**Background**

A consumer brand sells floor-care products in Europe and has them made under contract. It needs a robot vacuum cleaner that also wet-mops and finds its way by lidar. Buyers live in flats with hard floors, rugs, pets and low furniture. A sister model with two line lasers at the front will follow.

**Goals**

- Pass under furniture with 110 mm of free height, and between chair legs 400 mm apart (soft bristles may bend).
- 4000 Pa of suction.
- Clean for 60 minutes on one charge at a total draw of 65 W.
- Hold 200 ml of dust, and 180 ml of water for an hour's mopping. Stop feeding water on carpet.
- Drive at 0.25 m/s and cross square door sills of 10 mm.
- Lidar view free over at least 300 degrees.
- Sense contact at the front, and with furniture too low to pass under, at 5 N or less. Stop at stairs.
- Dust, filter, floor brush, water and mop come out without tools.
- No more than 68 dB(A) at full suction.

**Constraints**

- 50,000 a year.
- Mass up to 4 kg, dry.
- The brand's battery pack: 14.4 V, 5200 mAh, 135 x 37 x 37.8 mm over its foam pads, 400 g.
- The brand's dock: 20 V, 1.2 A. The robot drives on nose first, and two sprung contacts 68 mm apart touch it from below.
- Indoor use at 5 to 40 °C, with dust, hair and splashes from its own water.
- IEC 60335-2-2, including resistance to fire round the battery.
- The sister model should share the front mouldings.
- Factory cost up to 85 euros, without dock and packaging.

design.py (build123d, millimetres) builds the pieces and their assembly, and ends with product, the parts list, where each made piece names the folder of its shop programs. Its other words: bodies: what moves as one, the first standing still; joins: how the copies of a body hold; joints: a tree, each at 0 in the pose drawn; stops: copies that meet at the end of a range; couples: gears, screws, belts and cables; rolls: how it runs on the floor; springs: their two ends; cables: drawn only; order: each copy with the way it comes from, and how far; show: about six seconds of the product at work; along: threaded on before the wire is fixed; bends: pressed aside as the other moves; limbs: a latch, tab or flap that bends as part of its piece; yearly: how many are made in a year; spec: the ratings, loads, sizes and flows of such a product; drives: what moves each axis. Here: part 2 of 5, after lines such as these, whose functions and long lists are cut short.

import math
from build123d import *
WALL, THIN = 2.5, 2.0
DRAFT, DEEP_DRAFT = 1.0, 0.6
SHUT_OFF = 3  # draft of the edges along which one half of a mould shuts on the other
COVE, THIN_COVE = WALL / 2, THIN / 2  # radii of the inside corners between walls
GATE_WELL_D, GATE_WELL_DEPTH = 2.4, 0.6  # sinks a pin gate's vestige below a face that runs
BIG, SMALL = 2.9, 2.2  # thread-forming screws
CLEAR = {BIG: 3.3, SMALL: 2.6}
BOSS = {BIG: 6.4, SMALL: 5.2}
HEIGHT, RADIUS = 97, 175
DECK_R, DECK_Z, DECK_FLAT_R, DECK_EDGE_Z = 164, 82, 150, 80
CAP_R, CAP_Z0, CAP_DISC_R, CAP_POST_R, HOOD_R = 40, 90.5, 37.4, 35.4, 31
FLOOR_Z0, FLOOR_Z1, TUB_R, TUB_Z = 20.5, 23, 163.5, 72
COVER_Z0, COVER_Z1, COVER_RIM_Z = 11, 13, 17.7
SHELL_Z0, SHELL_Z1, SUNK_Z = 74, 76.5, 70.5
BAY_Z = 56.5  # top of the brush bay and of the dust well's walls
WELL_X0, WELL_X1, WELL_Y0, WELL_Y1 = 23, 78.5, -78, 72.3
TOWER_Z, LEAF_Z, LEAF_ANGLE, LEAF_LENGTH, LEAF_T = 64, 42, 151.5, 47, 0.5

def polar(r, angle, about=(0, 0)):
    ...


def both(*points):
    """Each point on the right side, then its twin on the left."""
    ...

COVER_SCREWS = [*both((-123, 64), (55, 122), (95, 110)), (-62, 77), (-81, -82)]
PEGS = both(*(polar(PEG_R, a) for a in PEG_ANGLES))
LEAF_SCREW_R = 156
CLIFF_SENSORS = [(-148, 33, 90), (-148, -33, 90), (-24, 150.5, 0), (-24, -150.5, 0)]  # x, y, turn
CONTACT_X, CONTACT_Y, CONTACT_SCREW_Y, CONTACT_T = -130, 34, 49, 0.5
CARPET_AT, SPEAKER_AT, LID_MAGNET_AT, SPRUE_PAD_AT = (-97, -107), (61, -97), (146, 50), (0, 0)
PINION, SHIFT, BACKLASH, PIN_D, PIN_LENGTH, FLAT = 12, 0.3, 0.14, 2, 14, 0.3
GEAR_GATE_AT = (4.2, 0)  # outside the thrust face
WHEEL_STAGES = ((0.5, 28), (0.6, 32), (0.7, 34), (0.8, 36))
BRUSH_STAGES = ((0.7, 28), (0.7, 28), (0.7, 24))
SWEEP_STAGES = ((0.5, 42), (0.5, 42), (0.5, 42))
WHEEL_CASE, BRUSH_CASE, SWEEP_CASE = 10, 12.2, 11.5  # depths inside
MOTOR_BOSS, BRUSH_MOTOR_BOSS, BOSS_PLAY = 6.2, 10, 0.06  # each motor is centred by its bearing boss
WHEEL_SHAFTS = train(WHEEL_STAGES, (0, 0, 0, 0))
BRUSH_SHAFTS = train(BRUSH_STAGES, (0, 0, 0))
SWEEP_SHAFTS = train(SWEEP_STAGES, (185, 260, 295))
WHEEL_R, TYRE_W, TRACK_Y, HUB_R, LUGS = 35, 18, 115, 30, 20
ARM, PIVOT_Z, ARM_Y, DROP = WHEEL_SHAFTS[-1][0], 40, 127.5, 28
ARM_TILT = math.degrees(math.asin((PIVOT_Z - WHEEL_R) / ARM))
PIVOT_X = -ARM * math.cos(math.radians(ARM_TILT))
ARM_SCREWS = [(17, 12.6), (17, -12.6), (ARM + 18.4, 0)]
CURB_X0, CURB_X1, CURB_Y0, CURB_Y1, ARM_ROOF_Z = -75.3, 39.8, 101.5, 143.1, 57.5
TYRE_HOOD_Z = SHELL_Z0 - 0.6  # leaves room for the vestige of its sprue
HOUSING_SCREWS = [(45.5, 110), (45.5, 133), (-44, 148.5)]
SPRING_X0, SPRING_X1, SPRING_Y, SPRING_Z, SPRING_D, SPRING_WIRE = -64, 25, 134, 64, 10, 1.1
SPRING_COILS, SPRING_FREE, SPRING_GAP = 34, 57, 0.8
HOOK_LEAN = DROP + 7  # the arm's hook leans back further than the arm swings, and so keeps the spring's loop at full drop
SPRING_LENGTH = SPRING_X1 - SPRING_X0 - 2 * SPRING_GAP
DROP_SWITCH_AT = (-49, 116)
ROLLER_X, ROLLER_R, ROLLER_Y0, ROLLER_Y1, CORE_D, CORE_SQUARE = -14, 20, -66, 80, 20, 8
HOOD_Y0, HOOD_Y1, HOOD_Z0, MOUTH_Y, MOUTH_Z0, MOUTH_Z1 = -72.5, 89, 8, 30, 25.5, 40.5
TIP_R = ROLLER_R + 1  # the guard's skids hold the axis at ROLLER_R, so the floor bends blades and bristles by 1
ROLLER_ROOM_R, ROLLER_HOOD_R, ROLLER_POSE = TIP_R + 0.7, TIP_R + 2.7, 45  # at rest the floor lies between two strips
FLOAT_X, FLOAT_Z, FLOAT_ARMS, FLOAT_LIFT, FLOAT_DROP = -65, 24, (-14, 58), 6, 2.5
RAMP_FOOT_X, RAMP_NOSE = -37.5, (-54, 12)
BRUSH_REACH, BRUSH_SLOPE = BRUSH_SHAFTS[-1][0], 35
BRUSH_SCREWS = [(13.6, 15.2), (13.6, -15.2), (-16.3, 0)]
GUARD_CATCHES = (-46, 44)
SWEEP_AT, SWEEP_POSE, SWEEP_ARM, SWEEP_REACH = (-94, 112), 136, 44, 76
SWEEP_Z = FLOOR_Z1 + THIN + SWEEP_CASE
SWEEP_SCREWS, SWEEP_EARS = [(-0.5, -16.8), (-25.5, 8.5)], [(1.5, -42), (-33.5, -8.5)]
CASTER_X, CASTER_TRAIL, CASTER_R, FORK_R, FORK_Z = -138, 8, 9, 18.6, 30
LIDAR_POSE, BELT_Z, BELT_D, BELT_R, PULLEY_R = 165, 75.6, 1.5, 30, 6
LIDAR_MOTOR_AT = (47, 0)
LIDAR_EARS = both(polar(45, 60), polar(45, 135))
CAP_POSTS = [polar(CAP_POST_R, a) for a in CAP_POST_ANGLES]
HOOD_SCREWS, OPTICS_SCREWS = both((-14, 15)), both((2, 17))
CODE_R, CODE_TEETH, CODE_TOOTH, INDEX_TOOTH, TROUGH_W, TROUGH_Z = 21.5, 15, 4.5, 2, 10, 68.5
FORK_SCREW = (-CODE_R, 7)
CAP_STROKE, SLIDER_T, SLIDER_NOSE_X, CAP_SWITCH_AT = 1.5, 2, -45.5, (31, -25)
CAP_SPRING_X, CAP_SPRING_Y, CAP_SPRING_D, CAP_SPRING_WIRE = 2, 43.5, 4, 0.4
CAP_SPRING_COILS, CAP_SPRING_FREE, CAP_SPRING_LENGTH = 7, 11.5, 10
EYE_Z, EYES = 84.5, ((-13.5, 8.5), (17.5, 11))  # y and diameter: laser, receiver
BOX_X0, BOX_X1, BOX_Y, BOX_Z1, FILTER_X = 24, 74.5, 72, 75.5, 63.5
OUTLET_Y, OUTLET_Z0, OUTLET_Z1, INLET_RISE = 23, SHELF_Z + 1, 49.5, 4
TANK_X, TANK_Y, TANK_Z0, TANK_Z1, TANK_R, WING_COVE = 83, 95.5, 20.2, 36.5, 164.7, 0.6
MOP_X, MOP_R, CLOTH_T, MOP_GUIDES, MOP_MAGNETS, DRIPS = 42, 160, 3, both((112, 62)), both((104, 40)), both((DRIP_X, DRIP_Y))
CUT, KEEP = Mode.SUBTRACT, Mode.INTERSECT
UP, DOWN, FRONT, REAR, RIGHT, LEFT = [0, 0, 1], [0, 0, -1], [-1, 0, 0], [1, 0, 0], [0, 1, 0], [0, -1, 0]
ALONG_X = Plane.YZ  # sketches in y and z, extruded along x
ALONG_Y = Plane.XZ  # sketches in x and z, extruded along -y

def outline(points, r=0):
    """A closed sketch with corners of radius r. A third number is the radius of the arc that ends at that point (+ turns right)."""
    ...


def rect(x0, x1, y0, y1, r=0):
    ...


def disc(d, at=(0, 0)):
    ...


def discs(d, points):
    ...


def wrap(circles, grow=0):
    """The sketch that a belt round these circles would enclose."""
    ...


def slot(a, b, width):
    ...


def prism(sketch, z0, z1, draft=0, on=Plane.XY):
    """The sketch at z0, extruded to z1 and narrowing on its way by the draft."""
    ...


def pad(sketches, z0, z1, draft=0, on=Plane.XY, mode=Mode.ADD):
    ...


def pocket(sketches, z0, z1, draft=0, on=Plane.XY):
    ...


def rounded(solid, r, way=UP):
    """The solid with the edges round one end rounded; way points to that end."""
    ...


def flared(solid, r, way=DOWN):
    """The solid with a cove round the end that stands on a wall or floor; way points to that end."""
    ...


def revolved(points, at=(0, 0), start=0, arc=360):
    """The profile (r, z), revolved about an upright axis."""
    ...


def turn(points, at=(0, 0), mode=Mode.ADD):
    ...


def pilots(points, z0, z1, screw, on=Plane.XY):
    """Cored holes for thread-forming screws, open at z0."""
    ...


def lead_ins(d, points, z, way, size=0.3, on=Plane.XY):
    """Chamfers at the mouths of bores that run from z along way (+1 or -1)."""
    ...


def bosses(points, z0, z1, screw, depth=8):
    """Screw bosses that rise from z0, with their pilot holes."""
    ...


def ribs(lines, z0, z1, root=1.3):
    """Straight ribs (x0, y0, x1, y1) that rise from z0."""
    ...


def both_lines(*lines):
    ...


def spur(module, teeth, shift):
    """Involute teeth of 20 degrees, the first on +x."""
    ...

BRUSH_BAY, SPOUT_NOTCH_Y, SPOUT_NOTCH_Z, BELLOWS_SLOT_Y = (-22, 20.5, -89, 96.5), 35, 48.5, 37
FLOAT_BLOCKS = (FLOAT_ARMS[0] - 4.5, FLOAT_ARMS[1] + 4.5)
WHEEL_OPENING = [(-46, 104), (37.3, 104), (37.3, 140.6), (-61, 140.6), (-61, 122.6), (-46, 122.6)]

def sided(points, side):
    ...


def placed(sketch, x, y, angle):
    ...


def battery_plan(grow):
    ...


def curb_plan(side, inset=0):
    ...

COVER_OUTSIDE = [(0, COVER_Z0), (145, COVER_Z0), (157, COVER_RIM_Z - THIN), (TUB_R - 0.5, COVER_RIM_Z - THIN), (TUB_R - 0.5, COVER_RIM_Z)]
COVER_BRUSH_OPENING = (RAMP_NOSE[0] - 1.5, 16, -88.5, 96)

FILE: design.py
def make_bottom_cover():
    body = revolved([*COVER_OUTSIDE, (TUB_R - 0.5, 30), (0, 30)])
    with BuildPart() as cover:
        turn([*COVER_OUTSIDE, (156.6, COVER_RIM_Z), (144.6, COVER_Z1), (0, COVER_Z1)])
        # Screw cups, pegs for the bumper, rails for the tank, props for the brush's trunnions, ribs round the battery
        add([prism(s, FLOOR_Z0, COVER_Z0, -DRAFT) & body for s in discs(10, COVER_SCREWS) + discs(4, PEGS)])
        add([prism(rect(TANK_X, 127, y - 0.9, y + 0.9), TANK_Z0 - THIN - 0.2, COVER_Z0, -DRAFT) & body for _, y in both((0, TANK_Y + 4))])
        pad([rect(FLOAT_X - 1.8, FLOAT_X + 1.8, y - 1.5, y + 1.5) for y in FLOAT_BLOCKS], COVER_Z1, FLOAT_Z - 2.15, DRAFT)
        ribs([(WELL_X0 - 1, -26, WELL_X0 - 1, 26)], COVER_Z1, MOUTH_Z0 + INLET_RISE - BELLOWS_FLANGE - 0.1, 1.6)  # shuts the bellows' flange in its notch
        add(prism(battery_plan(2.2), COVER_Z1, COVER_Z1 + 3) - prism(battery_plan(0.7), COVER_Z1, COVER_Z1 + 3))
        ribs([*[(x, -86, x, 86) for x in (28, 60)], (44, -134, 44, 134), *both_lines((28, 18, 60, 18), (28, 52, 60, 52), (28, 86, 60, 86), (-68, 100, 44, 100), (-68, 72, -68, 124))], COVER_Z1, COVER_RIM_Z)
        pocket(discs(6.2, COVER_SCREWS), FLOOR_Z0 - THIN, COVER_Z0, -DRAFT)
        pocket(discs(CLEAR[BIG], COVER_SCREWS), FLOOR_Z0 - THIN, FLOOR_Z0)
        # Openings: brushes, wheels, caster, contacts, sensors, speaker, water, and the way out for tank and mop
        pocket([rect(*COVER_BRUSH_OPENING, 2), *[rect(10, 23, y - 9, y + 9, 2) for y in GUARD_CATCHES], *[outline(sided(WHEEL_OPENING, side), 2) for side in (1, -1)], disc(29, SWEEP_AT), disc(2 * FORK_R + 2, (CASTER_X, 0)), disc(17, CARPET_AT),
                *[rect(CONTACT_X - 8.5, CONTACT_X + 8.5, side * (CONTACT_Y - 8.5), side * (CONTACT_Y + 9.5), 1) for side in (1, -1)],
                *[placed(rect(-9, 9, -4, 4, 1), *at) for at in CLIFF_SENSORS], *discs(5, DRIPS), *[disc(2.5, polar(6, a, SPEAKER_AT)) for a in range(0, 360, 60)],
                rect(TANK_X + 12, 200, -TANK_Y, TANK_Y, 10)], COVER_Z0, COVER_RIM_Z, -DEEP_DRAFT)
    return cover.part


LEAF_R, LEAF_W, LEAF_FOOT, LEAF_BEND, LEAF_NECK, LEAF_HEEL, LEAF_CORNER = TUB_R + 1.6, 9, 10, 2, 2, 4.5, 0.4


def bent_strip(path, t, r):
    """The side view of a strip of thickness t along its middle line, with bends of inner radius r."""
    with BuildSketch() as view:
        with BuildLine():
            FilletPolyline(*path, radius=r + t / 2)
        trace(line_width=t)
    return view.sketch.clean().face()


def make_right_bumper_leaf():
    """Lies along -y from its screw; the blade's tip presses on the bumper."""
    top = LEAF_Z + LEAF_BEND + LEAF_NECK + LEAF_W
    with BuildPart() as leaf:
        pad(bent_strip([(LEAF_SCREW_R - LEAF_HEEL, LEAF_Z + LEAF_T / 2), (LEAF_R + LEAF_T / 2, LEAF_Z + LEAF_T / 2), (LEAF_R + LEAF_T / 2, top)], LEAF_T, LEAF_BEND), -LEAF_FOOT / 2, LEAF_FOOT / 2, on=ALONG_Y)
        pad(rect(LEAF_R, LEAF_R + LEAF_T, -LEAF_LENGTH, 0), top - LEAF_W, top)
        pocket(disc(CLEAR[SMALL], (LEAF_SCREW_R, 0)), LEAF_Z, LEAF_Z + 1)
    return leaf.part


def make_left_bumper_leaf():
    with BuildPart() as leaf:
        add(mirror(make_right_bumper_leaf(), Plane.XZ, mode=Mode.PRIVATE))
    return leaf.part


CONTACT_W, CONTACT_BEND = 16, 0.5
# The pad stands on a second leg, which takes a finger's push into the chassis
CONTACT_PATH = [(CONTACT_Y - 7.5, FLOOR_Z0), (CONTACT_Y - 7.5, COVER_Z0 + CONTACT_T / 2), (CONTACT_Y + 8.5, COVER_Z0 + CONTACT_T / 2), (CONTACT_Y + 8.5, FLOOR_Z0 - CONTACT_T / 2), (CONTACT_SCREW_Y + 4.5, FLOOR_Z0 - CONTACT_T / 2)]


def make_charging_contact():
    with BuildPart() as contact:
        pad(bent_strip(CONTACT_PATH, CONTACT_T, CONTACT_BEND), -CONTACT_W / 2, CONTACT_W / 2, on=ALONG_X)
        pocket(disc(CLEAR[SMALL], (0, CONTACT_SCREW_Y)), FLOOR_Z0 - 1, FLOOR_Z0)
    return contact.part


# ================================================================ Gears
def wheel_sketch(stage):
    return spur(*stage, -SHIFT)


def pinion_sketch(stage):
    return spur(stage[0], PINION, SHIFT)


def pinion_piece(stage, length, shaft, hub=0):
    """Pressed onto the flat of a motor's shaft."""
    with BuildPart() as pinion:
        pad(pinion_sketch(stage), 0, length)
        if hub:
            pad(disc(5.4), 0, -hub, DEEP_DRAFT)
        pocket(disc(shaft - 0.05) & rect(-shaft, shaft / 2 - FLAT, -shaft, shaft), -hub, length)
        lead_ins(shaft, [(0, 0)], -hub, 1)
    return pinion.part


def cluster_piece(stages, k, face, length):
    """The wheel of one stage with the pinion of the next."""
    with BuildPart() as gear:
        pad(wheel_sketch(stages[k]), 0, face)
        pad(pinion_sketch(stages[k + 1]), face, length)
        pocket(disc(PIN_D + 0.1), 0, length)
        pocket(disc(GATE_WELL_D, GEAR_GATE_AT), 0, GATE_WELL_DEPTH)
        lead_ins(PIN_D + 0.1, [(0, 0)], 0, 1)
        lead_ins(PIN_D + 0.1, [(0, 0)], length, -1)
    return gear.part


def make_motor_pinion():
    return pinion_piece(WHEEL_STAGES[0], 3.8, 2)


def make_wheel_gear_1():
    return cluster_piece(WHEEL_STAGES, 0, 3.6, 9.1)


def make_wheel_gear_2():
    return cluster_piece(WHEEL_STAGES, 1, 3.8, 9.1)


def make_wheel_gear_3():
    return cluster_piece(WHEEL_STAGES, 2, 3.8, 9.1)


def make_axle_gear():
    with BuildPart() as gear:
        pad(wheel_sketch(WHEEL_STAGES[3]), 0, 4.6)
        pocket(disc(22) - disc(10), 4.6, 2.6)
        pad(disc(10), 4.6, 7.6)
        pocket(disc(4.92), 0, 7.6)
        lead_ins(5, [(0, 0)], 7.6, -1, 0.5)
    return gear.part


def make_brush_pinion():
    return pinion_piece(BRUSH_STAGES[0], 4.4, 2.3, 7.6)


def make_brush_gear():
    return cluster_piece(BRUSH_STAGES, 0, 3.4, 7.4)


def make_brush_drive_gear():
    with BuildPart() as gear:
        pad(wheel_sketch(BRUSH_STAGES[2]), 0.4, 3.8)
        pad(disc(9.8), 0.4, -WALL)
        pad(disc(3.7), 3.8, BRUSH_CASE + 1.8, DEEP_DRAFT)
        pocket(rect(-2.5, 2.5, -2.5, 2.5, 0.4), -WALL, 1.9)  # takes the roller's square
    return gear.part


def make_sweep_gear():
    return cluster_piece(SWEEP_STAGES, 0, 3, 6.9)


SWEEP_SQUARE_Z = SWEEP_Z - 17.5, SWEEP_Z - 12.5


def make_sweep_shaft():
    with BuildPart() as gear:
        pad(wheel_sketch(SWEEP_STAGES[2]), 7.9, SWEEP_CASE - 0.4)
        pad(disc(3.9), 7.9, -THIN, DEEP_DRAFT)
        pad(disc(7.95), SWEEP_CASE - 0.4, SWEEP_SQUARE_Z[0], DEEP_DRAFT)
        pad(rect(-2.6, 2.6, -2.6, 2.6, 0.6), *SWEEP_SQUARE_Z)
        pilots([(0, 0)], SWEEP_SQUARE_Z[1], SWEEP_CASE - 0.4, SMALL)
    return gear.part


# ================================================================ Drive wheels
ARM_HULL = [(0, 0, 11.2), (ARM, 0, 15.8)]
MOTOR_SCREWS = both((0, 8.5))
PINS, PIN_FOOT = [shaft[:2] for shaft in WHEEL_SHAFTS[1:-1]], -1.85
STOP_Z = WHEEL_R + (ARM_HULL[1][2] + THIN)


def gear_tray(hull, screws, depth, pinion_stop=0, cove=0):
    """A tray that closes on a motor plate at z = 0, with bosses for the plate's screws."""
    case, room = prism(wrap(hull, THIN), 0, depth + THIN, DEEP_DRAFT), prism(wrap(hull), 0, depth, DEEP_DRAFT)
    if cove:
        case, room = rounded(case, cove + THIN), rounded(room, cove)
    add(case)
    pad(discs(BOSS[SMALL] + 0.2, screws), 0, depth + THIN, DEEP_DRAFT)
    add(room - [prism(s, 0, depth, -DEEP_DRAFT) for s in discs(BOSS[SMALL], screws)], mode=CUT)
    pilots(screws, 0, depth + 0.5, SMALL)
    if pinion_stop:
        pad(disc(3), depth, pinion_stop, DRAFT)  # keeps the motor's pinion on its shaft


def make_motor_plate():
    with BuildPart() as plate:
        pad([wrap(ARM_HULL, THIN), *discs(BOSS[SMALL] + 0.2, ARM_SCREWS)], 0, -WALL)
        # The sleeve round the motor is the arm's inner trunnion
        reach = ARM_Y - CURB_Y0
        turn([(12.3, -WALL), (12.55, -reach), (13.68, -reach), (13.73, 2.9 - reach), (14.05, 2.9 - reach), (14.35, 0), (12.3, 0)])
        pad(disc(13, (ARM, 0)), -WALL, -8, DRAFT)
        pad(discs(5, PINS), 0, 0.3)
        pocket([disc(8, (ARM, 0))], -8, 0)
        pocket([disc(MOTOR_BOSS + BOSS_PLAY), *discs(2.8, MOTOR_SCREWS), *discs(CLEAR[SMALL], ARM_SCREWS)], 0.3, -WALL)
        pocket(discs(PIN_D + 0.05, PINS), 0.3, PIN_FOOT - 0.05)
        lead_ins(PIN_D, PINS, 0.3, -1)
        lead_ins(8, [(ARM, 0)], -8, 1, 0.5)
        lead_ins(MOTOR_BOSS, [(0, 0)], -WALL, 1)
    return plate.part


def in_arm(x, z):
    """A point of the robot's side view, in the left arm's own frame."""
    return polar(math.hypot(x - PIVOT_X, z - PIVOT_Z), math.degrees(math.atan2(z - PIVOT_Z, x - PIVOT_X)) + ARM_TILT)

def spring_hook(x, way, lean=0):
    """The side view of a hook that reaches from a post's face at x under the spring's loop and up through it, leaning back over the wire."""
    throat = [(SPRING_GAP + SPRING_WIRE - (v - 0.2) * math.tan(math.radians(lean)), v) for v in (2.8, -0.6)]
    return [(x + way * u, SPRING_Z + v) for u, v in ((-1, -3.35), (5.5, -3.35), (5.5, 1), (4.2, 2.8), *throat, (-1, -0.6))]


def arm_hook():
    return outline([in_arm(*corner) for corner in spring_hook(SPRING_X0, 1, HOOK_LEAN)])


def make_left_gear_tray():
    top = WHEEL_CASE + THIN
    with BuildPart() as tray:
        # Spring post, with the finger that trips the drop switch
        pad(outline([in_arm(SPRING_X0 - 4, PIVOT_Z + 5), in_arm(SPRING_X0, PIVOT_Z + 5), in_arm(SPRING_X0, SPRING_Z), in_arm(SPRING_X0 - 4, SPRING_Z)], 0.6), 0, top, DEEP_DRAFT)
        pad(arm_hook(), SPRING_Y - ARM_Y - 2, SPRING_Y - ARM_Y + 2, DEEP_DRAFT)
        pad(disc(3.6, in_arm(SPRING_X0 - 2, ARM_ROOF_Z + 3.5)), 0, -9, DEEP_DRAFT)
        gear_tray(ARM_HULL, ARM_SCREWS, WHEEL_CASE, 4.9, THIN_COVE)
        # Outer trunnion, and the seats of pins and bush
        pad([disc(12), disc(9.4, (ARM, 0)), *discs(5, PINS)], top, top + 0.7)
        pad(disc(8), top, CURB_Y1 - ARM_Y)
        pocket(disc(4.4), CURB_Y1 - ARM_Y, top, DRAFT)
        pad(discs(5, PINS), WHEEL_CASE, WHEEL_CASE - 0.3)
        pocket(discs(PIN_D + 0.03, PINS), WHEEL_CASE - 0.3, PIN_FOOT + PIN_LENGTH + 0.05)  # the pins are shut in, not pressed
        pocket(disc(6, (ARM, 0)), WHEEL_CASE, top + 0.7)
        lead_ins(PIN_D, PINS, WHEEL_CASE - 0.3, 1)
        lead_ins(6, [(ARM, 0)], top + 0.7, -1)
    return tray.part


def make_right_gear_tray():
    with BuildPart() as tray:
        add(mirror(make_left_gear_tray(), Plane.XZ, mode=Mode.PRIVATE))
    return tray.part


INNER_BORE, OUTER_BORE, JOURNAL_PLAY = 6, 4, 0.05  # sintered bushes, H7 when fitted
HUB_SEAT_R = 2.75  # its knurl rises to 5.8 across, and so passes through the inner bush
INNER_R, OUTER_R = (INNER_BORE - JOURNAL_PLAY) / 2, (OUTER_BORE - JOURNAL_PLAY) / 2
HUB_END = [(0, -19.5), (HUB_SEAT_R - 0.4, -19.5), (HUB_SEAT_R, -19), (HUB_SEAT_R, -9), (INNER_R, -8.5)]
GEAR_END = [(2.5, 2), (2.5, 9.6), (OUTER_R, 9.9), (OUTER_R, 12.2), (1.7, 12.6), (0, 12.6)]
AXLE = [*HUB_END, (INNER_R, 0.3), (4.2, 0.3), (4.2, 2), *GEAR_END]


def make_wheel_axle():
    with BuildPart() as axle:
        turn(AXLE)  # knurled in the hub and in the gear
    return axle.part


def make_wheel_hub():
    half, bore = TYRE_W / 2, HUB_SEAT_R - 0.04
    with BuildPart() as hub:
        turn([(0, 2 - half), (bore, 2 - half), (bore, 0.9), (3.3, 4.2), (5.4, 4.2), (5.6, 2.2 - half), (HUB_R - 2.4, 2.2 - half), (HUB_R - 2, half), (HUB_R - 0.1, half), (HUB_R, 0), (HUB_R - 0.1, -half), (0, -half)])
        pad([rect(5, HUB_R - 2, -0.7, 0.7).rotate(Axis.Z, a) for a in range(0, 360, 60)], 2 - half, 3, DRAFT)
    return hub.part


def make_tyre():
    half, root = TYRE_W / 2, WHEEL_R - 2
    with BuildPart() as tyre:
        turn([(0, -half), (root - 0.1, -half), (root, 0), (root - 0.1, half), (0, half)])
        # Two staggered rows of lugs
        for way, start in ((1, 0), (-1, 180 / LUGS)):
            pad([outline([polar(root - 1, a - 6), polar(WHEEL_R, a - 4.6), (*polar(WHEEL_R, a + 4.6), -WHEEL_R), polar(root - 1, a + 6)]) for a in (start + k * 360 / LUGS for k in range(LUGS))], 0, way * half, DEEP_DRAFT)
        turn([(0, -half), (HUB_R - 0.1, -half), (HUB_R, 0), (HUB_R - 0.1, half), (0, half)], mode=CUT)
    return tyre.part


def post_stop_x():
    """Where the spring post meets the end of its slot at full drop."""
    lean = math.radians(DROP)
    return PIVOT_X + (SPRING_X0 - PIVOT_X) / math.cos(lean) + (ARM_ROOF_Z - PIVOT_Z) * math.tan(lean)


def tyre_hood(inset):
    plan = prism(rect(-41 + inset, CURB_X1 - inset, CURB_Y0 + inset, ARM_Y + 0.5 - inset, 5.5 - inset), PIVOT_Z, HEIGHT, DEEP_DRAFT)
    top = TYRE_HOOD_Z - inset * 0.7
    hood_ = plan & prism(outline([(-45, PIVOT_Z), (45, PIVOT_Z), (45 - inset, 52), (18 - inset / 3, top), (-18 + inset / 3, top), (-45 + inset, 52)]), -200, 200, on=ALONG_Y)
    if inset:
        hood_ = hood_.fillet(THIN_COVE, [edge for face in hood_.faces() if face.normal_at().Z > 0.5 for edge in face.edges()])
    return hood_


def arm_room():
    room = prism(rect(CURB_X0 + WALL, CURB_X1 - WALL, CURB_Y0 + WALL, CURB_Y1 - WALL), PIVOT_Z, ARM_ROOF_Z - THIN, DEEP_DRAFT)
    return room.fillet(THIN_COVE, room.edges() - room.edges().group_by(Axis.Z)[0])


def make_right_wheel_housing():
    under = ARM_ROOF_Z - THIN
    with BuildPart() as housing:
        pad(curb_plan(1), PIVOT_Z, ARM_ROOF_Z, DEEP_DRAFT)
        add(tyre_hood(0))
        pad([slot(at, (min(at[0], CURB_X1 - 3), min(at[1], CURB_Y1 - 3)), 7.4) for at in HOUSING_SCREWS], PIVOT_Z, PIVOT_Z + WALL)
        add(arm_room(), mode=CUT)
        add(tyre_hood(WALL), mode=CUT)
        pocket(discs(CLEAR[BIG], HOUSING_SCREWS), PIVOT_Z, PIVOT_Z + WALL)
        # Caps of the two trunnions, the upper stop and the post's slot, whose end is the lower stop
        pocket(disc(27.8, (PIVOT_X, PIVOT_Z)), 1 - CURB_Y0, -CURB_Y0 - 4, on=ALONG_Y)
        pocket(disc(8.3, (PIVOT_X, PIVOT_Z)), 4 - CURB_Y1, -CURB_Y1 - 1, on=ALONG_Y)
        pad(rect(-1, 1, ARM_Y + 1, ARM_Y + 9), under, STOP_Z)
        pocket(rect(SPRING_X0 - 5, post_stop_x(), ARM_Y - 10, ARM_Y + 12.6), under - THIN_COVE, ARM_ROOF_Z)
        # Anchor of the spring; boss of the drop switch, and the rib that backs it
        pad(rect(SPRING_X1, SPRING_X1 + 3.5, SPRING_Y - 4.5, SPRING_Y + 4.5, 0.6), ARM_ROOF_Z, SPRING_Z + 3, DEEP_DRAFT)
        pad(outline(spring_hook(SPRING_X1, -1)), -SPRING_Y - 2, -SPRING_Y + 2, on=ALONG_Y)
        pocket(rect(SPRING_X1 - 6.8, SPRING_X1, SPRING_Y - 3.3, SPRING_Y + 3.3), under, ARM_ROOF_Z)
        bosses([(DROP_SWITCH_AT[0], DROP_SWITCH_AT[1] - 9)], ARM_ROOF_Z, ARM_ROOF_Z + 4.5, SMALL, 5.6)
        ribs([(DROP_SWITCH_AT[0] + 3.75, DROP_SWITCH_AT[1] - 4, DROP_SWITCH_AT[0] + 3.75, DROP_SWITCH_AT[1] + 5)], ARM_ROOF_Z, ARM_ROOF_Z + 3.5, 1.4)
    return housing.part


def make_left_wheel_housing():
    with BuildPart() as housing:
        add(mirror(make_right_wheel_housing(), Plane.XZ, mode=Mode.PRIVATE))
    return housing.part


def make_wheel_spring():
    """Pulls with 19 N, which is 8 N at the wheel: less than its load, so that the arm rests on its upper stop while mop and brush bear on the floor. Drawn as its envelope"""
    with BuildPart() as spring:
        pad(disc(SPRING_D) - disc(SPRING_D - 2 * SPRING_WIRE), 0, SPRING_LENGTH)
    return spring.part


# ================================================================ Caster
STEM = [(0, 22.1), (2.1, 22.1), (2.5, 22.6), (2.5, FORK_Z + 11.1), (2, FORK_Z + 11.1), (2, FORK_Z + 11.85), (2.5, FORK_Z + 11.85), (2.5, FORK_Z + 12.8), (2.1, FORK_Z + 13.2), (0, FORK_Z + 13.2)]
CASTER_W, FORK_LOW_Z = 16, 4.5
FORK_RAMP = (-20, 13), (-4.2, 2)  # x and z of its line: it lifts the roller onto sills higher than the roller's axle


def fork_dome(inset):
    return revolved([(0, FORK_LOW_Z + inset), (11 - inset / 2, FORK_LOW_Z + inset), (FORK_R - 0.25 - inset, 15, -11.5 + inset), (FORK_R - inset, FORK_Z - 1), (0, FORK_Z - 1)])


def above_ramp(lift):
    """All that lies above the fork's ramp, or so far above it."""
    (x0, z0), (x1, z1) = FORK_RAMP
    return prism(outline([(x0, z0 + lift), (x1, z1 + lift), (20, z1 + lift), (20, HEIGHT), (x0, HEIGHT)]), -20, 20, on=ALONG_Y)


def make_caster_fork():
    with BuildPart() as fork:
        # The front of the dome is cut to a ramp, whose toe reaches down just ahead of the roller
        toe = prism(rect(-12, -3.2, 0.5 - CASTER_W / 2, CASTER_W / 2 - 0.5), FORK_LOW_Z + 1, 1, DRAFT)
        add((fork_dome(0).fuse(toe).solid() & above_ramp(0)) - (fork_dome(THIN) & above_ramp(1.2 * THIN)))
        # A hood over the roller, cheeks for its pin, and the stem's boss
        add(prism(rect(-5.2, 30, -CASTER_W / 2 - 2.7, CASTER_W / 2 + 2.7, 3), FORK_LOW_Z, 21, DRAFT) & fork_dome(0.5))
        add(prism(rect(CASTER_TRAIL - 2.5, CASTER_TRAIL + 2.5, -20, 20), FORK_LOW_Z, CASTER_R + 2.5, DRAFT) & fork_dome(0.5))
        pad(disc(9.6), 21, FORK_Z, DRAFT)
        pocket(rect(-3, 30, -CASTER_W / 2 - 0.5, CASTER_W / 2 + 0.5, 1), FORK_LOW_Z, 19, DRAFT)
        pocket(disc(4.93), FORK_Z, STEM[0][1])
        pocket(disc(2.45, (CASTER_TRAIL, CASTER_R)), -20, 20, on=ALONG_Y)
    return fork.part


def make_caster_roller():
    half = CASTER_W / 2
    with BuildPart() as roller:
        turn([(1.35, -half), (3.2, -half), (3.4, -1.2), (5.2, -1.2), (5.4, 0.5 - half), (7, 0.5 - half), (7, half - 0.5, -15.06), (5.4, half - 0.5), (5.2, 1.2), (3.4, 1.2), (3.2, half), (1.35, half)])
    return roller.part


def make_caster_stem():
    with BuildPart() as stem:
        turn(STEM)  # knurled in the fork; a wire ring in the groove snaps over the chassis's boss, and the caster pulls out by hand
    return stem.part


# ================================================================ Main brush
BRUSH_MOTOR_AT = polar(BRUSH_REACH, 180 - BRUSH_SLOPE, (ROLLER_X, ROLLER_R))
BRUSH_FRAME = Plane((BRUSH_MOTOR_AT[0], HOOD_Y0, BRUSH_MOTOR_AT[1]), x_dir=(polar(1, -BRUSH_SLOPE)[0], 0, polar(1, -BRUSH_SLOPE)[1]), z_dir=(0, -1, 0))
BRUSH_HULL = [(0, 0, 12.5), (BRUSH_SHAFTS[2][0], 0, 11.2), (BRUSH_REACH, 0, 9.7), (BRUSH_SHAFTS[2][0], 0, 11.2)]
BRUSH_PINS, BRUSH_MOTOR_SCREWS = [shaft[:2] for shaft in BRUSH_SHAFTS[1:-1]], both((0, 8))
BRUSH_PIN_FEET, BRUSH_PIN_SLOT = (0.2, -1.6), 0.5
SPOUT_ROOT_X, RIDGE_X, SPOUT_X, RIDGE = 10.35, 12, 13, 1
BLOCK_Y0, BLOCK_Y1, CATCH_TOP_Z, DROP_LUGS = 83, 91, 17, (-60, 70)


def hood_section(r):
    lean = 0.25
    return outline([(ROLLER_X - r - lean, HOOD_Z0), (ROLLER_X + r + lean, HOOD_Z0), (ROLLER_X + r, ROLLER_R), (ROLLER_X, ROLLER_R + r, -r), (ROLLER_X - r, ROLLER_R, -r)])


def hood(r, y0, y1):
    return prism(hood_section(r), -200, 200, on=ALONG_Y) & prism(rect(-100, 100, y0, y1), HOOD_Z0, HEIGHT, DEEP_DRAFT)


def mouth(grow, rise=0, wider=0):
    return rect(-MOUTH_Y - grow - wider, MOUTH_Y + grow + wider, MOUTH_Z0 + rise - grow, MOUTH_Z1 + rise + grow, 3 + grow)


def float_stop_z():
    """The top of the rib that meets the bay's roof at full lift."""
    lift = math.radians(FLOAT_LIFT)
    return FLOAT_Z + (BAY_Z - WALL - FLOAT_Z - (ROLLER_X + 2 - FLOAT_X) * math.sin(lift)) / math.cos(lift)


def drop_lug_z():
    """The underside of the lugs that meet the bottom cover at full drop."""
    drop = math.radians(FLOAT_DROP)
    return FLOAT_Z + (COVER_Z1 - FLOAT_Z + (19 - FLOAT_X) * math.sin(drop)) / math.cos(drop)


def spout_root():
    """A pad on the hood, whose rear face is drafted downward."""
    y, top, r = MOUTH_Y + THIN, MOUTH_Z1 + THIN, 3 + THIN
    end_view = outline([(-y - 0.35, HOOD_Z0), (y + 0.35, HOOD_Z0), (y, top - r), (y - r, top, -r), (r - y, top), (-y, top - r, -r)])
    side_view = outline([(ROLLER_X, HOOD_Z0), (SPOUT_ROOT_X - 0.35, HOOD_Z0), (SPOUT_ROOT_X, top), (ROLLER_X, top)])
    return prism(end_view, ROLLER_X, SPOUT_X, on=ALONG_X) & prism(side_view, -100, 100, on=ALONG_Y)


def make_brush_housing():
    """It is also the gearbox's plate, and carries the warm motor."""
    inner, outer = ROLLER_ROOM_R, ROLLER_HOOD_R
    with BuildPart() as housing:
        add(hood(outer, HOOD_Y0 - 1, HOOD_Y1) & prism(rect(-100, 100, HOOD_Y0, 100), 0, HEIGHT))
        pad([wrap(BRUSH_HULL, THIN), *discs(BOSS[SMALL] + 0.2, BRUSH_SCREWS)], 0, -WALL, on=BRUSH_FRAME)
        # The spout ends in a ridge, behind which the bellows' cuff grips
        add(spout_root())
        pad(mouth(THIN), SPOUT_ROOT_X - 1, RIDGE_X, on=ALONG_X)
        pad(mouth(THIN + RIDGE), RIDGE_X, SPOUT_X, 15, ALONG_X)
        # Two arms with the trunnions that it floats on
        arm = outline([(ROLLER_X - outer + 1, COVER_Z1 + 2), (ROLLER_X - outer + 1, 19.5), (FLOAT_X + 12, 19.5), (FLOAT_X + 2, FLOAT_Z + 3.2), (FLOAT_X - 3.4, FLOAT_Z, -3.6), (FLOAT_X - 2, FLOAT_Z - 3, -3.6), (FLOAT_X + 8, COVER_Z1 + 2)])
        for y, block in zip(FLOAT_ARMS, FLOAT_BLOCKS):
            add(prism(arm, -200, 200, on=ALONG_Y) & prism(rect(-100, 0, y - 2, y + 2), COVER_Z1, HEIGHT, DEEP_DRAFT))
            pad(disc(4, (FLOAT_X, FLOAT_Z)), -y, -block - math.copysign(1.8, block), on=ALONG_Y)
        # Stops, and lugs for the guard's catches
        pad([rect(ROLLER_X - 2, ROLLER_X + 2, y - 0.8, y + 0.8) for y in (-50, 60)], ROLLER_R + inner + 1, float_stop_z(), DRAFT)
        pad([rect(ROLLER_X + outer - 1, 19, y - 4, y + 4) for y in DROP_LUGS], drop_lug_z(), drop_lug_z() + WALL)
        pad([rect(ROLLER_X - outer - 1.3, ROLLER_X + outer + 1.3, y - 5, y + 5) for y in GUARD_CATCHES], HOOD_Z0, CATCH_TOP_Z, DEEP_DRAFT)
        # Coves join the hood to its end walls, above the guard's tongues
        room = hood(inner, HOOD_Y0 + WALL, HOOD_Y1 - WALL).solid()
        add(room.fillet(THIN_COVE, [edge for edge in room.edges() if abs(edge.center().Y) > 60 and edge.center().Z > HOOD_Z0 + 1]), mode=CUT)
        add(room & prism(disc(2 * RADIUS), HOOD_Z0, HOOD_Z0 + 4), mode=CUT)
        pocket(mouth(0), SPOUT_X, ROLLER_X, DEEP_DRAFT, ALONG_X)
        # Seats of the drive gear, pins, motor and the roller's bearing block
        pad(disc(4.8, BRUSH_PINS[0]), 0, 4.1, DRAFT, BRUSH_FRAME)
        pad(disc(4.8, BRUSH_PINS[1]), 0, 0.3, on=BRUSH_FRAME)
        pocket([disc(12, (BRUSH_REACH, 0)), disc(BRUSH_MOTOR_BOSS + BOSS_PLAY), *discs(2.8, BRUSH_MOTOR_SCREWS), *discs(CLEAR[SMALL], BRUSH_SCREWS)], 0, -WALL - 0.6, on=BRUSH_FRAME)
        lead_ins(12, [(BRUSH_REACH, 0)], 0, -1, on=BRUSH_FRAME)
        lead_ins(BRUSH_MOTOR_BOSS, [(0, 0)], -WALL, 1, on=BRUSH_FRAME)
        # The first pin locates the tray; the second only clocks it, in a slot along the line of the two
        x, y = BRUSH_PINS[1]
        seats = disc(PIN_D + 0.05, BRUSH_PINS[0]), slot((x - BRUSH_PIN_SLOT / 2, y), (x + BRUSH_PIN_SLOT / 2, y), PIN_D + 0.05)
        for pin, seat, foot, mouth_z in zip(BRUSH_PINS, seats, BRUSH_PIN_FEET, (4.1, 0.3)):
            pocket(seat, mouth_z, foot - 0.1, on=BRUSH_FRAME)
            lead_ins(PIN_D, [pin], mouth_z, -1, on=BRUSH_FRAME)
        pocket(rect(ROLLER_X - 6.2, ROLLER_X + 6.2, HOOD_Y1 - 4, HOOD_Y1 + 1), HOOD_Z0, ROLLER_R + 6.05, DEEP_DRAFT)
    return housing.part


def make_brush_gear_tray():
    with BuildPart() as tray:
        gear_tray(BRUSH_HULL, BRUSH_SCREWS, BRUSH_CASE, cove=THIN_COVE)
        pad(disc(4.8, BRUSH_PINS[0]), BRUSH_CASE, BRUSH_CASE - 0.3)
        pad(disc(4.8, BRUSH_PINS[1]), BRUSH_CASE, 8, DRAFT)
        pad(disc(7.6, BRUSH_PINS[0]), BRUSH_CASE + THIN, BRUSH_CASE + THIN + 1, DRAFT)
        for pin, foot, mouth_z in zip(BRUSH_PINS, BRUSH_PIN_FEET, (BRUSH_CASE - 0.3, 8)):
            pocket(disc(PIN_D - 0.03, pin), mouth_z, foot + PIN_LENGTH)
            lead_ins(PIN_D, [pin], mouth_z, 1)
        pocket(disc(3.8, (BRUSH_REACH, 0)), BRUSH_CASE, BRUSH_CASE + THIN)
    return tray.part


GUARD_Z0, GUARD_Z1, GUARD_ENDS, HOOK_X = 3.6, 5.6, (HOOD_Y0 - 0.4, BLOCK_Y1 + 2.4), ROLLER_R + 5.1
GUARD_HOOKS = [(side, y) for side in (1, -1) for y in GUARD_CATCHES]


def hook_band(y):
    """The width of a hook and of its window, with their draft."""
    return prism(rect(-100, 100, y - 4.4, y + 4.4), GUARD_Z0, HEIGHT / 2, SHUT_OFF)


def guard_window(side, y):
    """The room under a barb, open to the guard's underside."""
    window = [(HOOK_X - 1.68, GUARD_Z0), (HOOK_X + 0.3, GUARD_Z0), (HOOK_X + 0.05, CATCH_TOP_Z + 0.3), (HOOK_X - 0.95, CATCH_TOP_Z + 0.3)]
    return prism(outline([(ROLLER_X + side * x, z) for x, z in window]), -200, 200, on=ALONG_Y) & hook_band(y)


def make_brush_guard():
    half, lug, (nose_x, nose_z) = ROLLER_R + 3.5, HOOK_X, RAMP_NOSE
    y0, y1 = HOOD_Y0 + WALL + 0.05, HOOD_Y1 - WALL - 0.05
    with BuildPart() as guard:
        pad(rect(RAMP_FOOT_X, ROLLER_X + half + 4, *GUARD_ENDS), GUARD_Z0, GUARD_Z1)
        # A ramp that begins within the belly leads sills under it, and it rides the floor on two skids beyond the side brush's reach
        pad(outline([(RAMP_FOOT_X, GUARD_Z0), (RAMP_FOOT_X, GUARD_Z1), (nose_x, nose_z + 2.2), RAMP_NOSE]), -GUARD_ENDS[0], -GUARD_ENDS[1], on=ALONG_Y)
        skid = outline([(ROLLER_X - 10, GUARD_Z0), (ROLLER_X - 2, 0), (ROLLER_X + 8, 0), (ROLLER_X + 16, GUARD_Z0)])
        add([prism(skid, -200, 200, on=ALONG_Y) & prism(rect(-100, 100, y - 1.1, y + 1.1), GUARD_Z0, -1, DRAFT) for y in (HOOD_Y0 + 2.5, BLOCK_Y1 - 1)])
        add(prism(rect(ROLLER_X - half, ROLLER_X + half, HOOD_Y0, HOOD_Y1), GUARD_Z1, HOOD_Z0, DRAFT) - prism(rect(ROLLER_X - half + THIN, ROLLER_X + half - THIN, y0, y1), GUARD_Z1, HOOD_Z0))
        # Four tongues enter the hood's corners and locate it along the roller
        pad([rect(ROLLER_X + side * 13, ROLLER_X + side * (half - THIN), y, y + way * 1.7) for side in (1, -1) for y, way in ((y0, 1), (y1, -1))], GUARD_Z1, HOOD_Z0 + 3.5, 2)
        pocket(rect(ROLLER_X - 16, ROLLER_X + 16, ROLLER_Y0 - 1, ROLLER_Y1 + 1, 3), GUARD_Z0, GUARD_Z1)
        # It props the bearing block and stops it endwise
        pad(rect(ROLLER_X - 5.8, ROLLER_X + 5.8, HOOD_Y1 - 2.3, HOOD_Y1 - 0.3), GUARD_Z1, ROLLER_R - 6, DEEP_DRAFT)
        pad(rect(ROLLER_X - 5.8, ROLLER_X + 5.8, BLOCK_Y1 + 0.1, BLOCK_Y1 + 2.1), GUARD_Z1, ROLLER_R, DEEP_DRAFT)
        # The two rear catches stand on torsion bars: a pull on their tabs swings them clear
        pad([rect(ROLLER_X + half + 3, ROLLER_X + half + 10.5, y - 5, y + 5, 1) for y in GUARD_CATCHES], GUARD_Z0, GUARD_Z1)
        pocket([rect(ROLLER_X + lug - 1.25, ROLLER_X + lug + 0.3, y - 14, y + 14) for y in GUARD_CATCHES], GUARD_Z0, GUARD_Z1)
        # Hooks in front and catches behind; a window under each barb
        for side, y in GUARD_HOOKS:
            hook = [(lug - 0.95, GUARD_Z1), (lug + 1.8, GUARD_Z1), (lug + 1.45, CATCH_TOP_Z + 3.2), (lug + 0.3, CATCH_TOP_Z + 3.2), (lug - 0.95, CATCH_TOP_Z + 0.8)]
            add(prism(outline([(ROLLER_X + side * x, z) for x, z in hook]), -200, 200, on=ALONG_Y) & hook_band(y))
            add(guard_window(side, y), mode=CUT)
    return guard.part


LIP_X = ROLLER_X + 15.5
LIP = [(LIP_X, 0), (LIP_X + 1.2, 0), (LIP_X + 3.6, GUARD_Z0 - 1.2), (LIP_X + 9, GUARD_Z0 - 1.2), (LIP_X + 9, GUARD_Z0), (LIP_X + 2.9, GUARD_Z0)]


def make_guard_lip():
    with BuildPart() as lip:
        pad(outline(LIP), -ROLLER_Y0, -ROLLER_Y1, on=ALONG_Y)
    return lip.part


ROLLER_LENGTH = ROLLER_Y1 - ROLLER_Y0


def dovetail(play=0):
    r = CORE_D / 2
    return [(r + 0.2, -1.4 + play), (r - 3 + play, -2.3 + play), (r - 3 + play, 2.3 - play), (r + 0.2, 1.4 - play)]


def make_roller_core():
    with BuildPart() as core:
        pad(disc(CORE_D), 0, ROLLER_LENGTH)
        pocket([rect(-CORE_SQUARE / 2, CORE_SQUARE / 2, -CORE_SQUARE / 2, CORE_SQUARE / 2, 1), *[outline(dovetail()).rotate(Axis.Z, a) for a in range(0, 360, 90)]], 0, ROLLER_LENGTH)
    return core.part


def make_roller_blade():
    with BuildPart() as blade:
        pad(outline([*dovetail(0.1), (CORE_D / 2 + 2, 0.9), (TIP_R, 0.5), (TIP_R, -0.5), (CORE_D / 2 + 2, -0.9)]), 0, ROLLER_LENGTH)
    return blade.part


def roller_cap():
    """A flange with a square plug that is solvent-glued into the core."""
    half = CORE_SQUARE / 2 - 0.05
    pad(disc(CORE_D + 4), 0, -THIN)
    pad(rect(-half, half, -half, half, 1.2), 0, 8, DEEP_DRAFT)


def make_drive_cap():
    with BuildPart() as cap:
        roller_cap()
        pad(rect(-2.45, 2.45, -2.45, 2.45, 0.6), -THIN, -8, DEEP_DRAFT)
        pocket(disc(4.4), 8, -0.5, DRAFT)
        pocket(disc(1.8), -0.5, -6.5, DEEP_DRAFT)
    return cap.part


def make_idle_cap():
    with BuildPart() as cap:
        roller_cap()
        pocket(disc(3.1), -THIN, 6.5)
        lead_ins(3, [(0, 0)], -THIN, 1)
    return cap.part


def make_felt_washer():
    with BuildPart() as washer:
        pad(disc(22) - disc(8), 0, 1)
    return washer.part


def make_bearing_block():
    with BuildPart() as block:
        pad(rect(-6, 6, -6, 6, 1), 0, 3)
        pad(rect(-6, 6, -6, 6, 1), 3, BLOCK_Y1 - BLOCK_Y0, DEEP_DRAFT)
        pocket(disc(6.96), BLOCK_Y1 - BLOCK_Y0, 2)  # seat of bearing 683
        pocket(disc(5.6), 0, 2)
        lead_ins(7, [(0, 0)], BLOCK_Y1 - BLOCK_Y0, -1, 0.5)
    return block.part


BELLOWS_FLANGE, CUFF_T, FOLD_T, FLANK_T, FOLD_DEPTH, FOLD_RISE, FOLD_WIDER = 3.8, 1.4, 0.6, 0.5, 8.5, 0.5, 4
# Its inside: x, how much larger, higher and wider than the mouth, and the way along x that the wall lies. The fold is thin and deep, so that the brush's own weight moves it
BELLOWS = [(SPOUT_X + 0.3, THIN + RIDGE - 0.2, 0, 0, -1), (SPOUT_X + 2, FOLD_DEPTH, FOLD_RISE, FOLD_WIDER, -1), (SPOUT_X + 4.8, FOLD_DEPTH, FOLD_RISE, FOLD_WIDER, 1),
           (WELL_X0 - 3.5, 1.9, INLET_RISE, 0, 1), (BOX_X0 + 0.25, 0.5, INLET_RISE, 0, 0)]


def bellows_body(share):
    """The room within that share of the wall."""
    sections = [ALONG_X.offset(x + way * share * FLANK_T) * mouth(grow + share * FOLD_T, rise, wider) for x, grow, rise, wider, way in BELLOWS]
    return loft(sections, ruled=True, mode=Mode.PRIVATE).solid()


def make_bellows():
    """Of soft silicone, Shore A 25."""
    x, groove = BELLOWS[0][:2]
    with BuildPart() as bellows:
        add(bellows_body(1))
        # Its cuff is stretched over the spout's ridge, and a bead closes behind it
        pad(mouth(groove + CUFF_T), x, SPOUT_ROOT_X + 0.1, on=ALONG_X)
        pocket(mouth(groove), x, RIDGE_X, on=ALONG_X)
        pocket(mouth(THIN - 0.25), RIDGE_X, SPOUT_ROOT_X, on=ALONG_X)
        # Its flange sits in the chassis's notch; the dust box slides over its sloped rim and presses it onto the well's wall
        pad(mouth(BELLOWS_FLANGE, INLET_RISE), WELL_X0, WELL_X0 - 2, 3, ALONG_X)
        pad(mouth(6.3, INLET_RISE), WELL_X0, BOX_X0 + 0.25, 50, ALONG_X)
        # Two ears snap over the edges of the slot in the floor as it goes in from below
        ear = [(MOUTH_Y - 3, FLOOR_Z1 + 0.05), (BELLOWS_SLOT_Y + 0.7, FLOOR_Z1 + 0.05), (BELLOWS_SLOT_Y + 0.7, FLOOR_Z1 + 2), (MOUTH_Y + 5, FLOOR_Z1 + 10)]
        pad([outline([(side * y, z) for y, z in ear][::side]) for side in (1, -1)], WELL_X0, BOX_X0 - 0.1, on=ALONG_X)
        add(bellows_body(0), mode=CUT)
    return bellows.part


# ================================================================ Side brush
SWEEP_PINS = [shaft[:2] for shaft in SWEEP_SHAFTS[1:-1]]
SWEEP_PIN_FEET = (-1.5, -0.5)
SWEEP_OUT = SWEEP_SHAFTS[-1][:2]
SWEEP_HULL = [(0, 0, 11.4), *[(x, y, 11.4) for x, y, _ in SWEEP_SHAFTS[1:]]]
SWEEP_MOTOR_SCREWS = [polar(8.5, a) for a in (95, 275)]


def make_sweep_tray():
    with BuildPart() as tray:
        gear_tray(SWEEP_HULL, SWEEP_SCREWS, SWEEP_CASE, 4.9)
        pad(disc(12, SWEEP_OUT), SWEEP_CASE + THIN, SWEEP_CASE + 7, DRAFT)
        pad(disc(4.6, SWEEP_PINS[0]), SWEEP_CASE, 7.5, DRAFT)
        pad([disc(4.6, SWEEP_PINS[1]), disc(11, SWEEP_OUT)], SWEEP_CASE, SWEEP_CASE - 0.3)
        pocket(discs(PIN_D - 0.03, SWEEP_PINS), 7.5, SWEEP_CASE + THIN)
        pocket(disc(8.15, SWEEP_OUT), SWEEP_CASE - 0.3, SWEEP_CASE + 7, DEEP_DRAFT)
        for d, at, mouth_z in ((PIN_D, SWEEP_PINS[0], 7.5), (PIN_D, SWEEP_PINS[1], SWEEP_CASE - 0.3), (8.15, SWEEP_OUT, SWEEP_CASE - 0.3)):
            lead_ins(d, [at], mouth_z, 1)
    return tray.part


def make_sweep_plate():
    with BuildPart() as plate:
        ears = [slot(ear, shaft, 7.4) for ear, shaft in zip(SWEEP_EARS, (SWEEP_OUT, SWEEP_PINS[1]))]
        pad([wrap(SWEEP_HULL, THIN), *discs(BOSS[SMALL] + 0.2, SWEEP_SCREWS), *ears], 0, -WALL)
        pad(disc(4.6, SWEEP_PINS[0]), 0, 0.3)
        pad(disc(4.6, SWEEP_PINS[1]), 0, 3.9, DRAFT)
        pocket([disc(MOTOR_BOSS + BOSS_PLAY), disc(3.95, SWEEP_OUT), *discs(2.8, SWEEP_MOTOR_SCREWS), *discs(CLEAR[SMALL], SWEEP_SCREWS), *discs(CLEAR[BIG], SWEEP_EARS)], 0, -WALL)
        lead_ins(3.95, [SWEEP_OUT], 0, -1)
        lead_ins(MOTOR_BOSS, [(0, 0)], -WALL, 1)
        for pin, foot, mouth_z in zip(SWEEP_PINS, SWEEP_PIN_FEET, (0.3, 3.9)):
            pocket(disc(PIN_D + 0.05, pin), mouth_z, foot - 0.1)
            lead_ins(PIN_D, [pin], mouth_z, -1)
    return plate.part


ARM_MIDDLE = [(10, 8.6), (SWEEP_ARM, 4.4)]  # radius and height of a side brush arm


def make_side_brush_hub():
    (r0, z0), (r1, z1) = ARM_MIDDLE
    top, seat = SWEEP_Z - SWEEP_SQUARE_Z[0], SWEEP_Z - SWEEP_SQUARE_Z[1]
    with BuildPart() as hub:
        turn([(r0, z0 - 1.5), (r1 + 1, z1 - 1.7), (r1 + 1, z1 + 1.7), (r0, z0 + 1.5)])
        add(Solid.fuse(*[prism(rect(0, r1, -2.4, 2.4).rotate(Axis.Z, a), 0, 20) for a in (0, 120, 240)]), mode=KEEP)
        turn([(1.3, seat - THIN), (2.9, seat - THIN), (3, z0 - 1.5), (11.5, z0 - 1.5), (13, z0 + 1.5, -3.4), (13.1, top - 1), (11.3, top - 1), (11, z0 + 0.8), (5.3, z0 + 0.8), (5.1, top), (1.3, top)])
        pocket(rect(-2.65, 2.65, -2.65, 2.65, 0.5).rotate(Axis.Z, -SWEEP_SHAFTS[3][2] - SWEEP_POSE), top, seat)
        add([tuft_root().rotate(Axis.Z, a) for a in (0, 120, 240)], mode=CUT)
    return hub.part


def tuft_root():
    r, z = ARM_MIDDLE[1]
    return prism(rect(-1.3, 1.3, z - 0.3, z + 0.9), r - 4, r + 2, on=ALONG_X)


def make_side_tuft():
    r, z = ARM_MIDDLE[1]
    with BuildPart() as tuft:
        # A fan of nylon bristles that bends down onto the floor
        pad(outline([(r + 2, z + 0.9, 70), (r + 2, z - 0.3), (SWEEP_REACH - 6, 0.05, -70), (SWEEP_REACH, 0.05), (SWEEP_REACH, 1.1), (SWEEP_REACH - 6, 1.1)]), -8, 8, on=ALONG_Y)
        tips = [(SWEEP_REACH - 0.5, y) for y in (-7, -5.2, -4.6, -2.8, -2.2, -0.3, 0.3, 2.2, 2.8, 4.6, 5.2, 7)]
        comb = [p for k in range(0, 12, 2) for p in (tips[k], tips[k + 1], *([(r + 14, (tips[k + 1][1] + 0.3) * 0.42)] if k < 10 else []))]
        pad(outline([(r + 2, -1.3), *comb, (r + 2, 1.3)]), 0, 10, mode=KEEP)
        add(tuft_root())
    return tuft.part

# ================================================================ Lidar under the hood
BASE_Z1, BEARING_Z, TABLE_Z0, TABLE_Z1, HOOD_Z1, HOOD_T = SUNK_Z + WALL, 67.5, 73.6, 75.4, 91.6, 1.5
LIDAR_MOTOR_SCREWS = [(LIDAR_MOTOR_AT[0], y) for y in (8, -8)]
OPTICS_Z, CAP_LEAD_AT = 79, (CAP_SWITCH_AT[0] - 0.5, CAP_SWITCH_AT[1] + 2.2)
CAP_SPRING_Z = BASE_Z1 + CAP_SPRING_D / 2 + 0.1
PULLEY_TOP = DECK_Z - WALL - 0.6 - BELT_Z  # the top cover keeps the pulley on its shaft


def make_lidar_base():
    r0, r1, seat, (switch_x, switch_y) = CODE_R - TROUGH_W / 2, CODE_R + TROUGH_W / 2, CAP_SPRING_X + CAP_SPRING_LENGTH, CAP_SWITCH_AT
    with BuildPart() as base:
        pad([disc(82), slot((0, 0), LIDAR_MOTOR_AT, 27), *[slot((0, 0), ear, 7) for ear in LIDAR_EARS], rect(-3, seat + 2, -CAP_SPRING_Y - 3.6, CAP_SPRING_Y + 3.6, 1),
             rect(0, switch_x + 4.5, switch_y - 5, 0, 1)], SUNK_Z, BASE_Z1)
        # A cup for the fixed coil and bearing 6803, which is bonded: the epoxy takes up what a moulded seat strays
        turn([(0, BEARING_Z - 4.5), (15, BEARING_Z - 4.5), (15.2, SUNK_Z), (0, SUNK_Z)])
        turn([(2.5, BEARING_Z - 4.5), (2.5, BEARING_Z - 2.7), (11.7, BEARING_Z - 2.7), (11.8, BEARING_Z), (13.05, BEARING_Z), (13.1, BASE_Z1 - 0.5), (13.5, BASE_Z1), (0, BASE_Z1), (0, BEARING_Z - 4.5)], mode=CUT)
        # The code ring stands in a trough and passes through the turntable's light fork; its one short tooth marks straight ahead
        turn([(r0 - THIN, TROUGH_Z - THIN), (r1 + THIN - 0.1, TROUGH_Z - THIN), (r1 + THIN, SUNK_Z), (r0 - THIN, SUNK_Z)])
        turn([(r0 + 0.1, TROUGH_Z), (r1 - 0.1, TROUGH_Z), (r1, BASE_Z1), (r0, BASE_Z1)], mode=CUT)
        teeth = [INDEX_TOOTH, *[CODE_TOOTH] * (CODE_TEETH - 1)]
        pad([rect(CODE_R - 0.6, CODE_R + 0.6, -CODE_TOOTH / 2, w - CODE_TOOTH / 2).rotate(Axis.Z, 360 * k / CODE_TEETH) for k, w in enumerate(teeth)], TROUGH_Z, BASE_Z1 - 0.6, DRAFT)
        # Slots for the heads of the cap's screws guide and stop its slider; cradles of its springs, and a rib behind its switch
        pocket([slot((x, y), (x + CAP_STROKE, y), 4.3) for x, y in CAP_POSTS], SUNK_Z, BASE_Z1)
        for y in (CAP_SPRING_Y, -CAP_SPRING_Y):
            pad(rect(CAP_SPRING_X + CAP_STROKE + 1, seat + 1.6, y - 3.4, y + 3.4) - rect(0, seat, y - 2.15, y + 2.15), BASE_Z1, BASE_Z1 + 5.5, DEEP_DRAFT)
        ribs([(switch_x + 3.2, switch_y - 3, switch_x + 3.2, switch_y + 3)], BASE_Z1, BASE_Z1 + 3)
        pocket([disc(6.6, LIDAR_MOTOR_AT), disc(2.4, CAP_LEAD_AT), *discs(2.2, LIDAR_MOTOR_SCREWS), *discs(CLEAR[SMALL], LIDAR_EARS)], SUNK_Z, BASE_Z1)
        pocket(discs(4.4, LIDAR_MOTOR_SCREWS), BASE_Z1, BASE_Z1 - 1.2)
        pocket(discs(4.6, LIDAR_EARS), BASE_Z1, SUNK_Z + THIN)
    return base.part


def make_cap_slider():
    """Carries the cap. Furniture too low for the turret pushes it back onto a switch."""
    r0, r1, top, (switch_x, switch_y) = CAP_POST_R - 2.3, CAP_R, BASE_Z1 + SLIDER_T, CAP_SWITCH_AT
    with BuildPart() as slider:
        pad((disc(2 * r1) - disc(2 * r0)) - outline([(0, 0), polar(80, -52), polar(80, 52)]), BASE_Z1, top)
        pad([rect(21, switch_x - 6, switch_y - 5, switch_y - 1), rect(SLIDER_NOSE_X, 1 - r1, -3, 3), *[rect(-1.5, CAP_SPRING_X, side * (r1 - 1), side * (CAP_SPRING_Y + 2)) for side in (1, -1)]], BASE_Z1, top)
        # Three lugs reach up to the top cover, which keeps it down; two of them seat the springs
        pad([rect(SLIDER_NOSE_X, SLIDER_NOSE_X + THIN, -3, 3), *[rect(-0.5, CAP_SPRING_X, y - 2, y + 2) for y in (CAP_SPRING_Y, -CAP_SPRING_Y)]], top, DECK_Z - WALL - 0.2, DEEP_DRAFT)
        pocket(discs(CLEAR[SMALL] - 0.2, CAP_POSTS), BASE_Z1, top)
    return slider.part


def make_cap_spring():
    """Presses with 1.2 N, and 2.3 N at the end of the stroke. Drawn as its envelope"""
    with BuildPart() as spring:
        pad(disc(CAP_SPRING_D) - disc(CAP_SPRING_D - 2 * CAP_SPRING_WIRE), 0, CAP_SPRING_LENGTH)
    return spring.part


def make_turntable():
    seat = BELT_R - BELT_D / 2
    with BuildPart() as table:
        turn([(6.58, BEARING_Z), (8.1, BEARING_Z), (8.4, BEARING_Z + 0.4), (8.45, BEARING_Z + 5), (9.7, BEARING_Z + 5), (9.8, TABLE_Z0), (HOOD_R, TABLE_Z0), (HOOD_R, TABLE_Z0 + 0.9), (seat, BELT_Z - 0.7),
              (seat, BELT_Z + 1), (seat - 0.35, BELT_Z + 1), (seat - 0.5, BELT_Z + 3), (seat - 1.9, BELT_Z + 3), (seat - 2, TABLE_Z1), (6.66, TABLE_Z1)])
        bosses(HOOD_SCREWS, TABLE_Z1, HOOD_Z1 - 6, SMALL, 6)
        bosses([*OPTICS_SCREWS, FORK_SCREW], TABLE_Z1, OPTICS_Z + 1.5, SMALL, 5.7)
        pocket(rect(-CODE_R - 4, -CODE_R + 4, -2.1, 2.1), TABLE_Z0, TABLE_Z1)  # locates the light fork
    return table.part


def hood_room():
    return rounded(revolved([(0, BELT_Z + 1.1), (HOOD_R - 1.65, BELT_Z + 1.1), (HOOD_R - 1.85, HOOD_Z1 - HOOD_T), (0, HOOD_Z1 - HOOD_T)]), HOOD_T / 2)


def make_lidar_hood():
    with BuildPart() as hood_:
        turn([(0, BELT_Z + 1.1), (HOOD_R, BELT_Z + 1.1), (HOOD_R - 0.2, HOOD_Z1 - 1), (HOOD_R - 1.2, HOOD_Z1, -1), (0, HOOD_Z1)])
        add(hood_room(), mode=CUT)
        add([flared(prism(cup, HOOD_Z1 - HOOD_T, HOOD_Z1 - 6, DRAFT), HOOD_T / 2, UP) for cup in discs(8, HOOD_SCREWS)])
        pocket(discs(5, HOOD_SCREWS), HOOD_Z1, HOOD_Z1 - 4.5, DRAFT)
        pocket(discs(CLEAR[SMALL], HOOD_SCREWS), HOOD_Z1, HOOD_Z1 - 6)
        pocket([disc(d, (y, EYE_Z)) for y, d in EYES], 12, HOOD_R + 1, -DRAFT, ALONG_X)
    return hood_.part


def make_lidar_pulley():
    seat = PULLEY_R - BELT_D / 2
    with BuildPart() as pulley:
        turn([(0.98, -1.7), (1.3, -2), (seat + 1.5, -2), (seat + 1.5, -1.2), (seat, -0.7), (seat, 0.7), (seat + 1.5, 1.2), (seat + 1.5, 2), (2.2, 2), (2, PULLEY_TOP), (0, PULLEY_TOP), (0, 2.1), (0.98, 2.1)])
        pad(rect(1 - FLAT, 1.2, -0.8, 0.8), -1.7, 2.1)  # bears on the shaft's flat
    return pulley.part


# ================================================================ Dust box, fan duct, tank and mop
def box_section(inset):
    return rect(inset - BOX_Y, BOX_Y - inset, FLOOR_Z1 + inset, BOX_Z1 - inset, max(4 - inset, 1))


def over_box(way, height):
    """The z that lies so far above the box's top (way 1) or below its bottom (-1)."""
    return (BOX_Z1 if way > 0 else FLOOR_Z1) + way * height
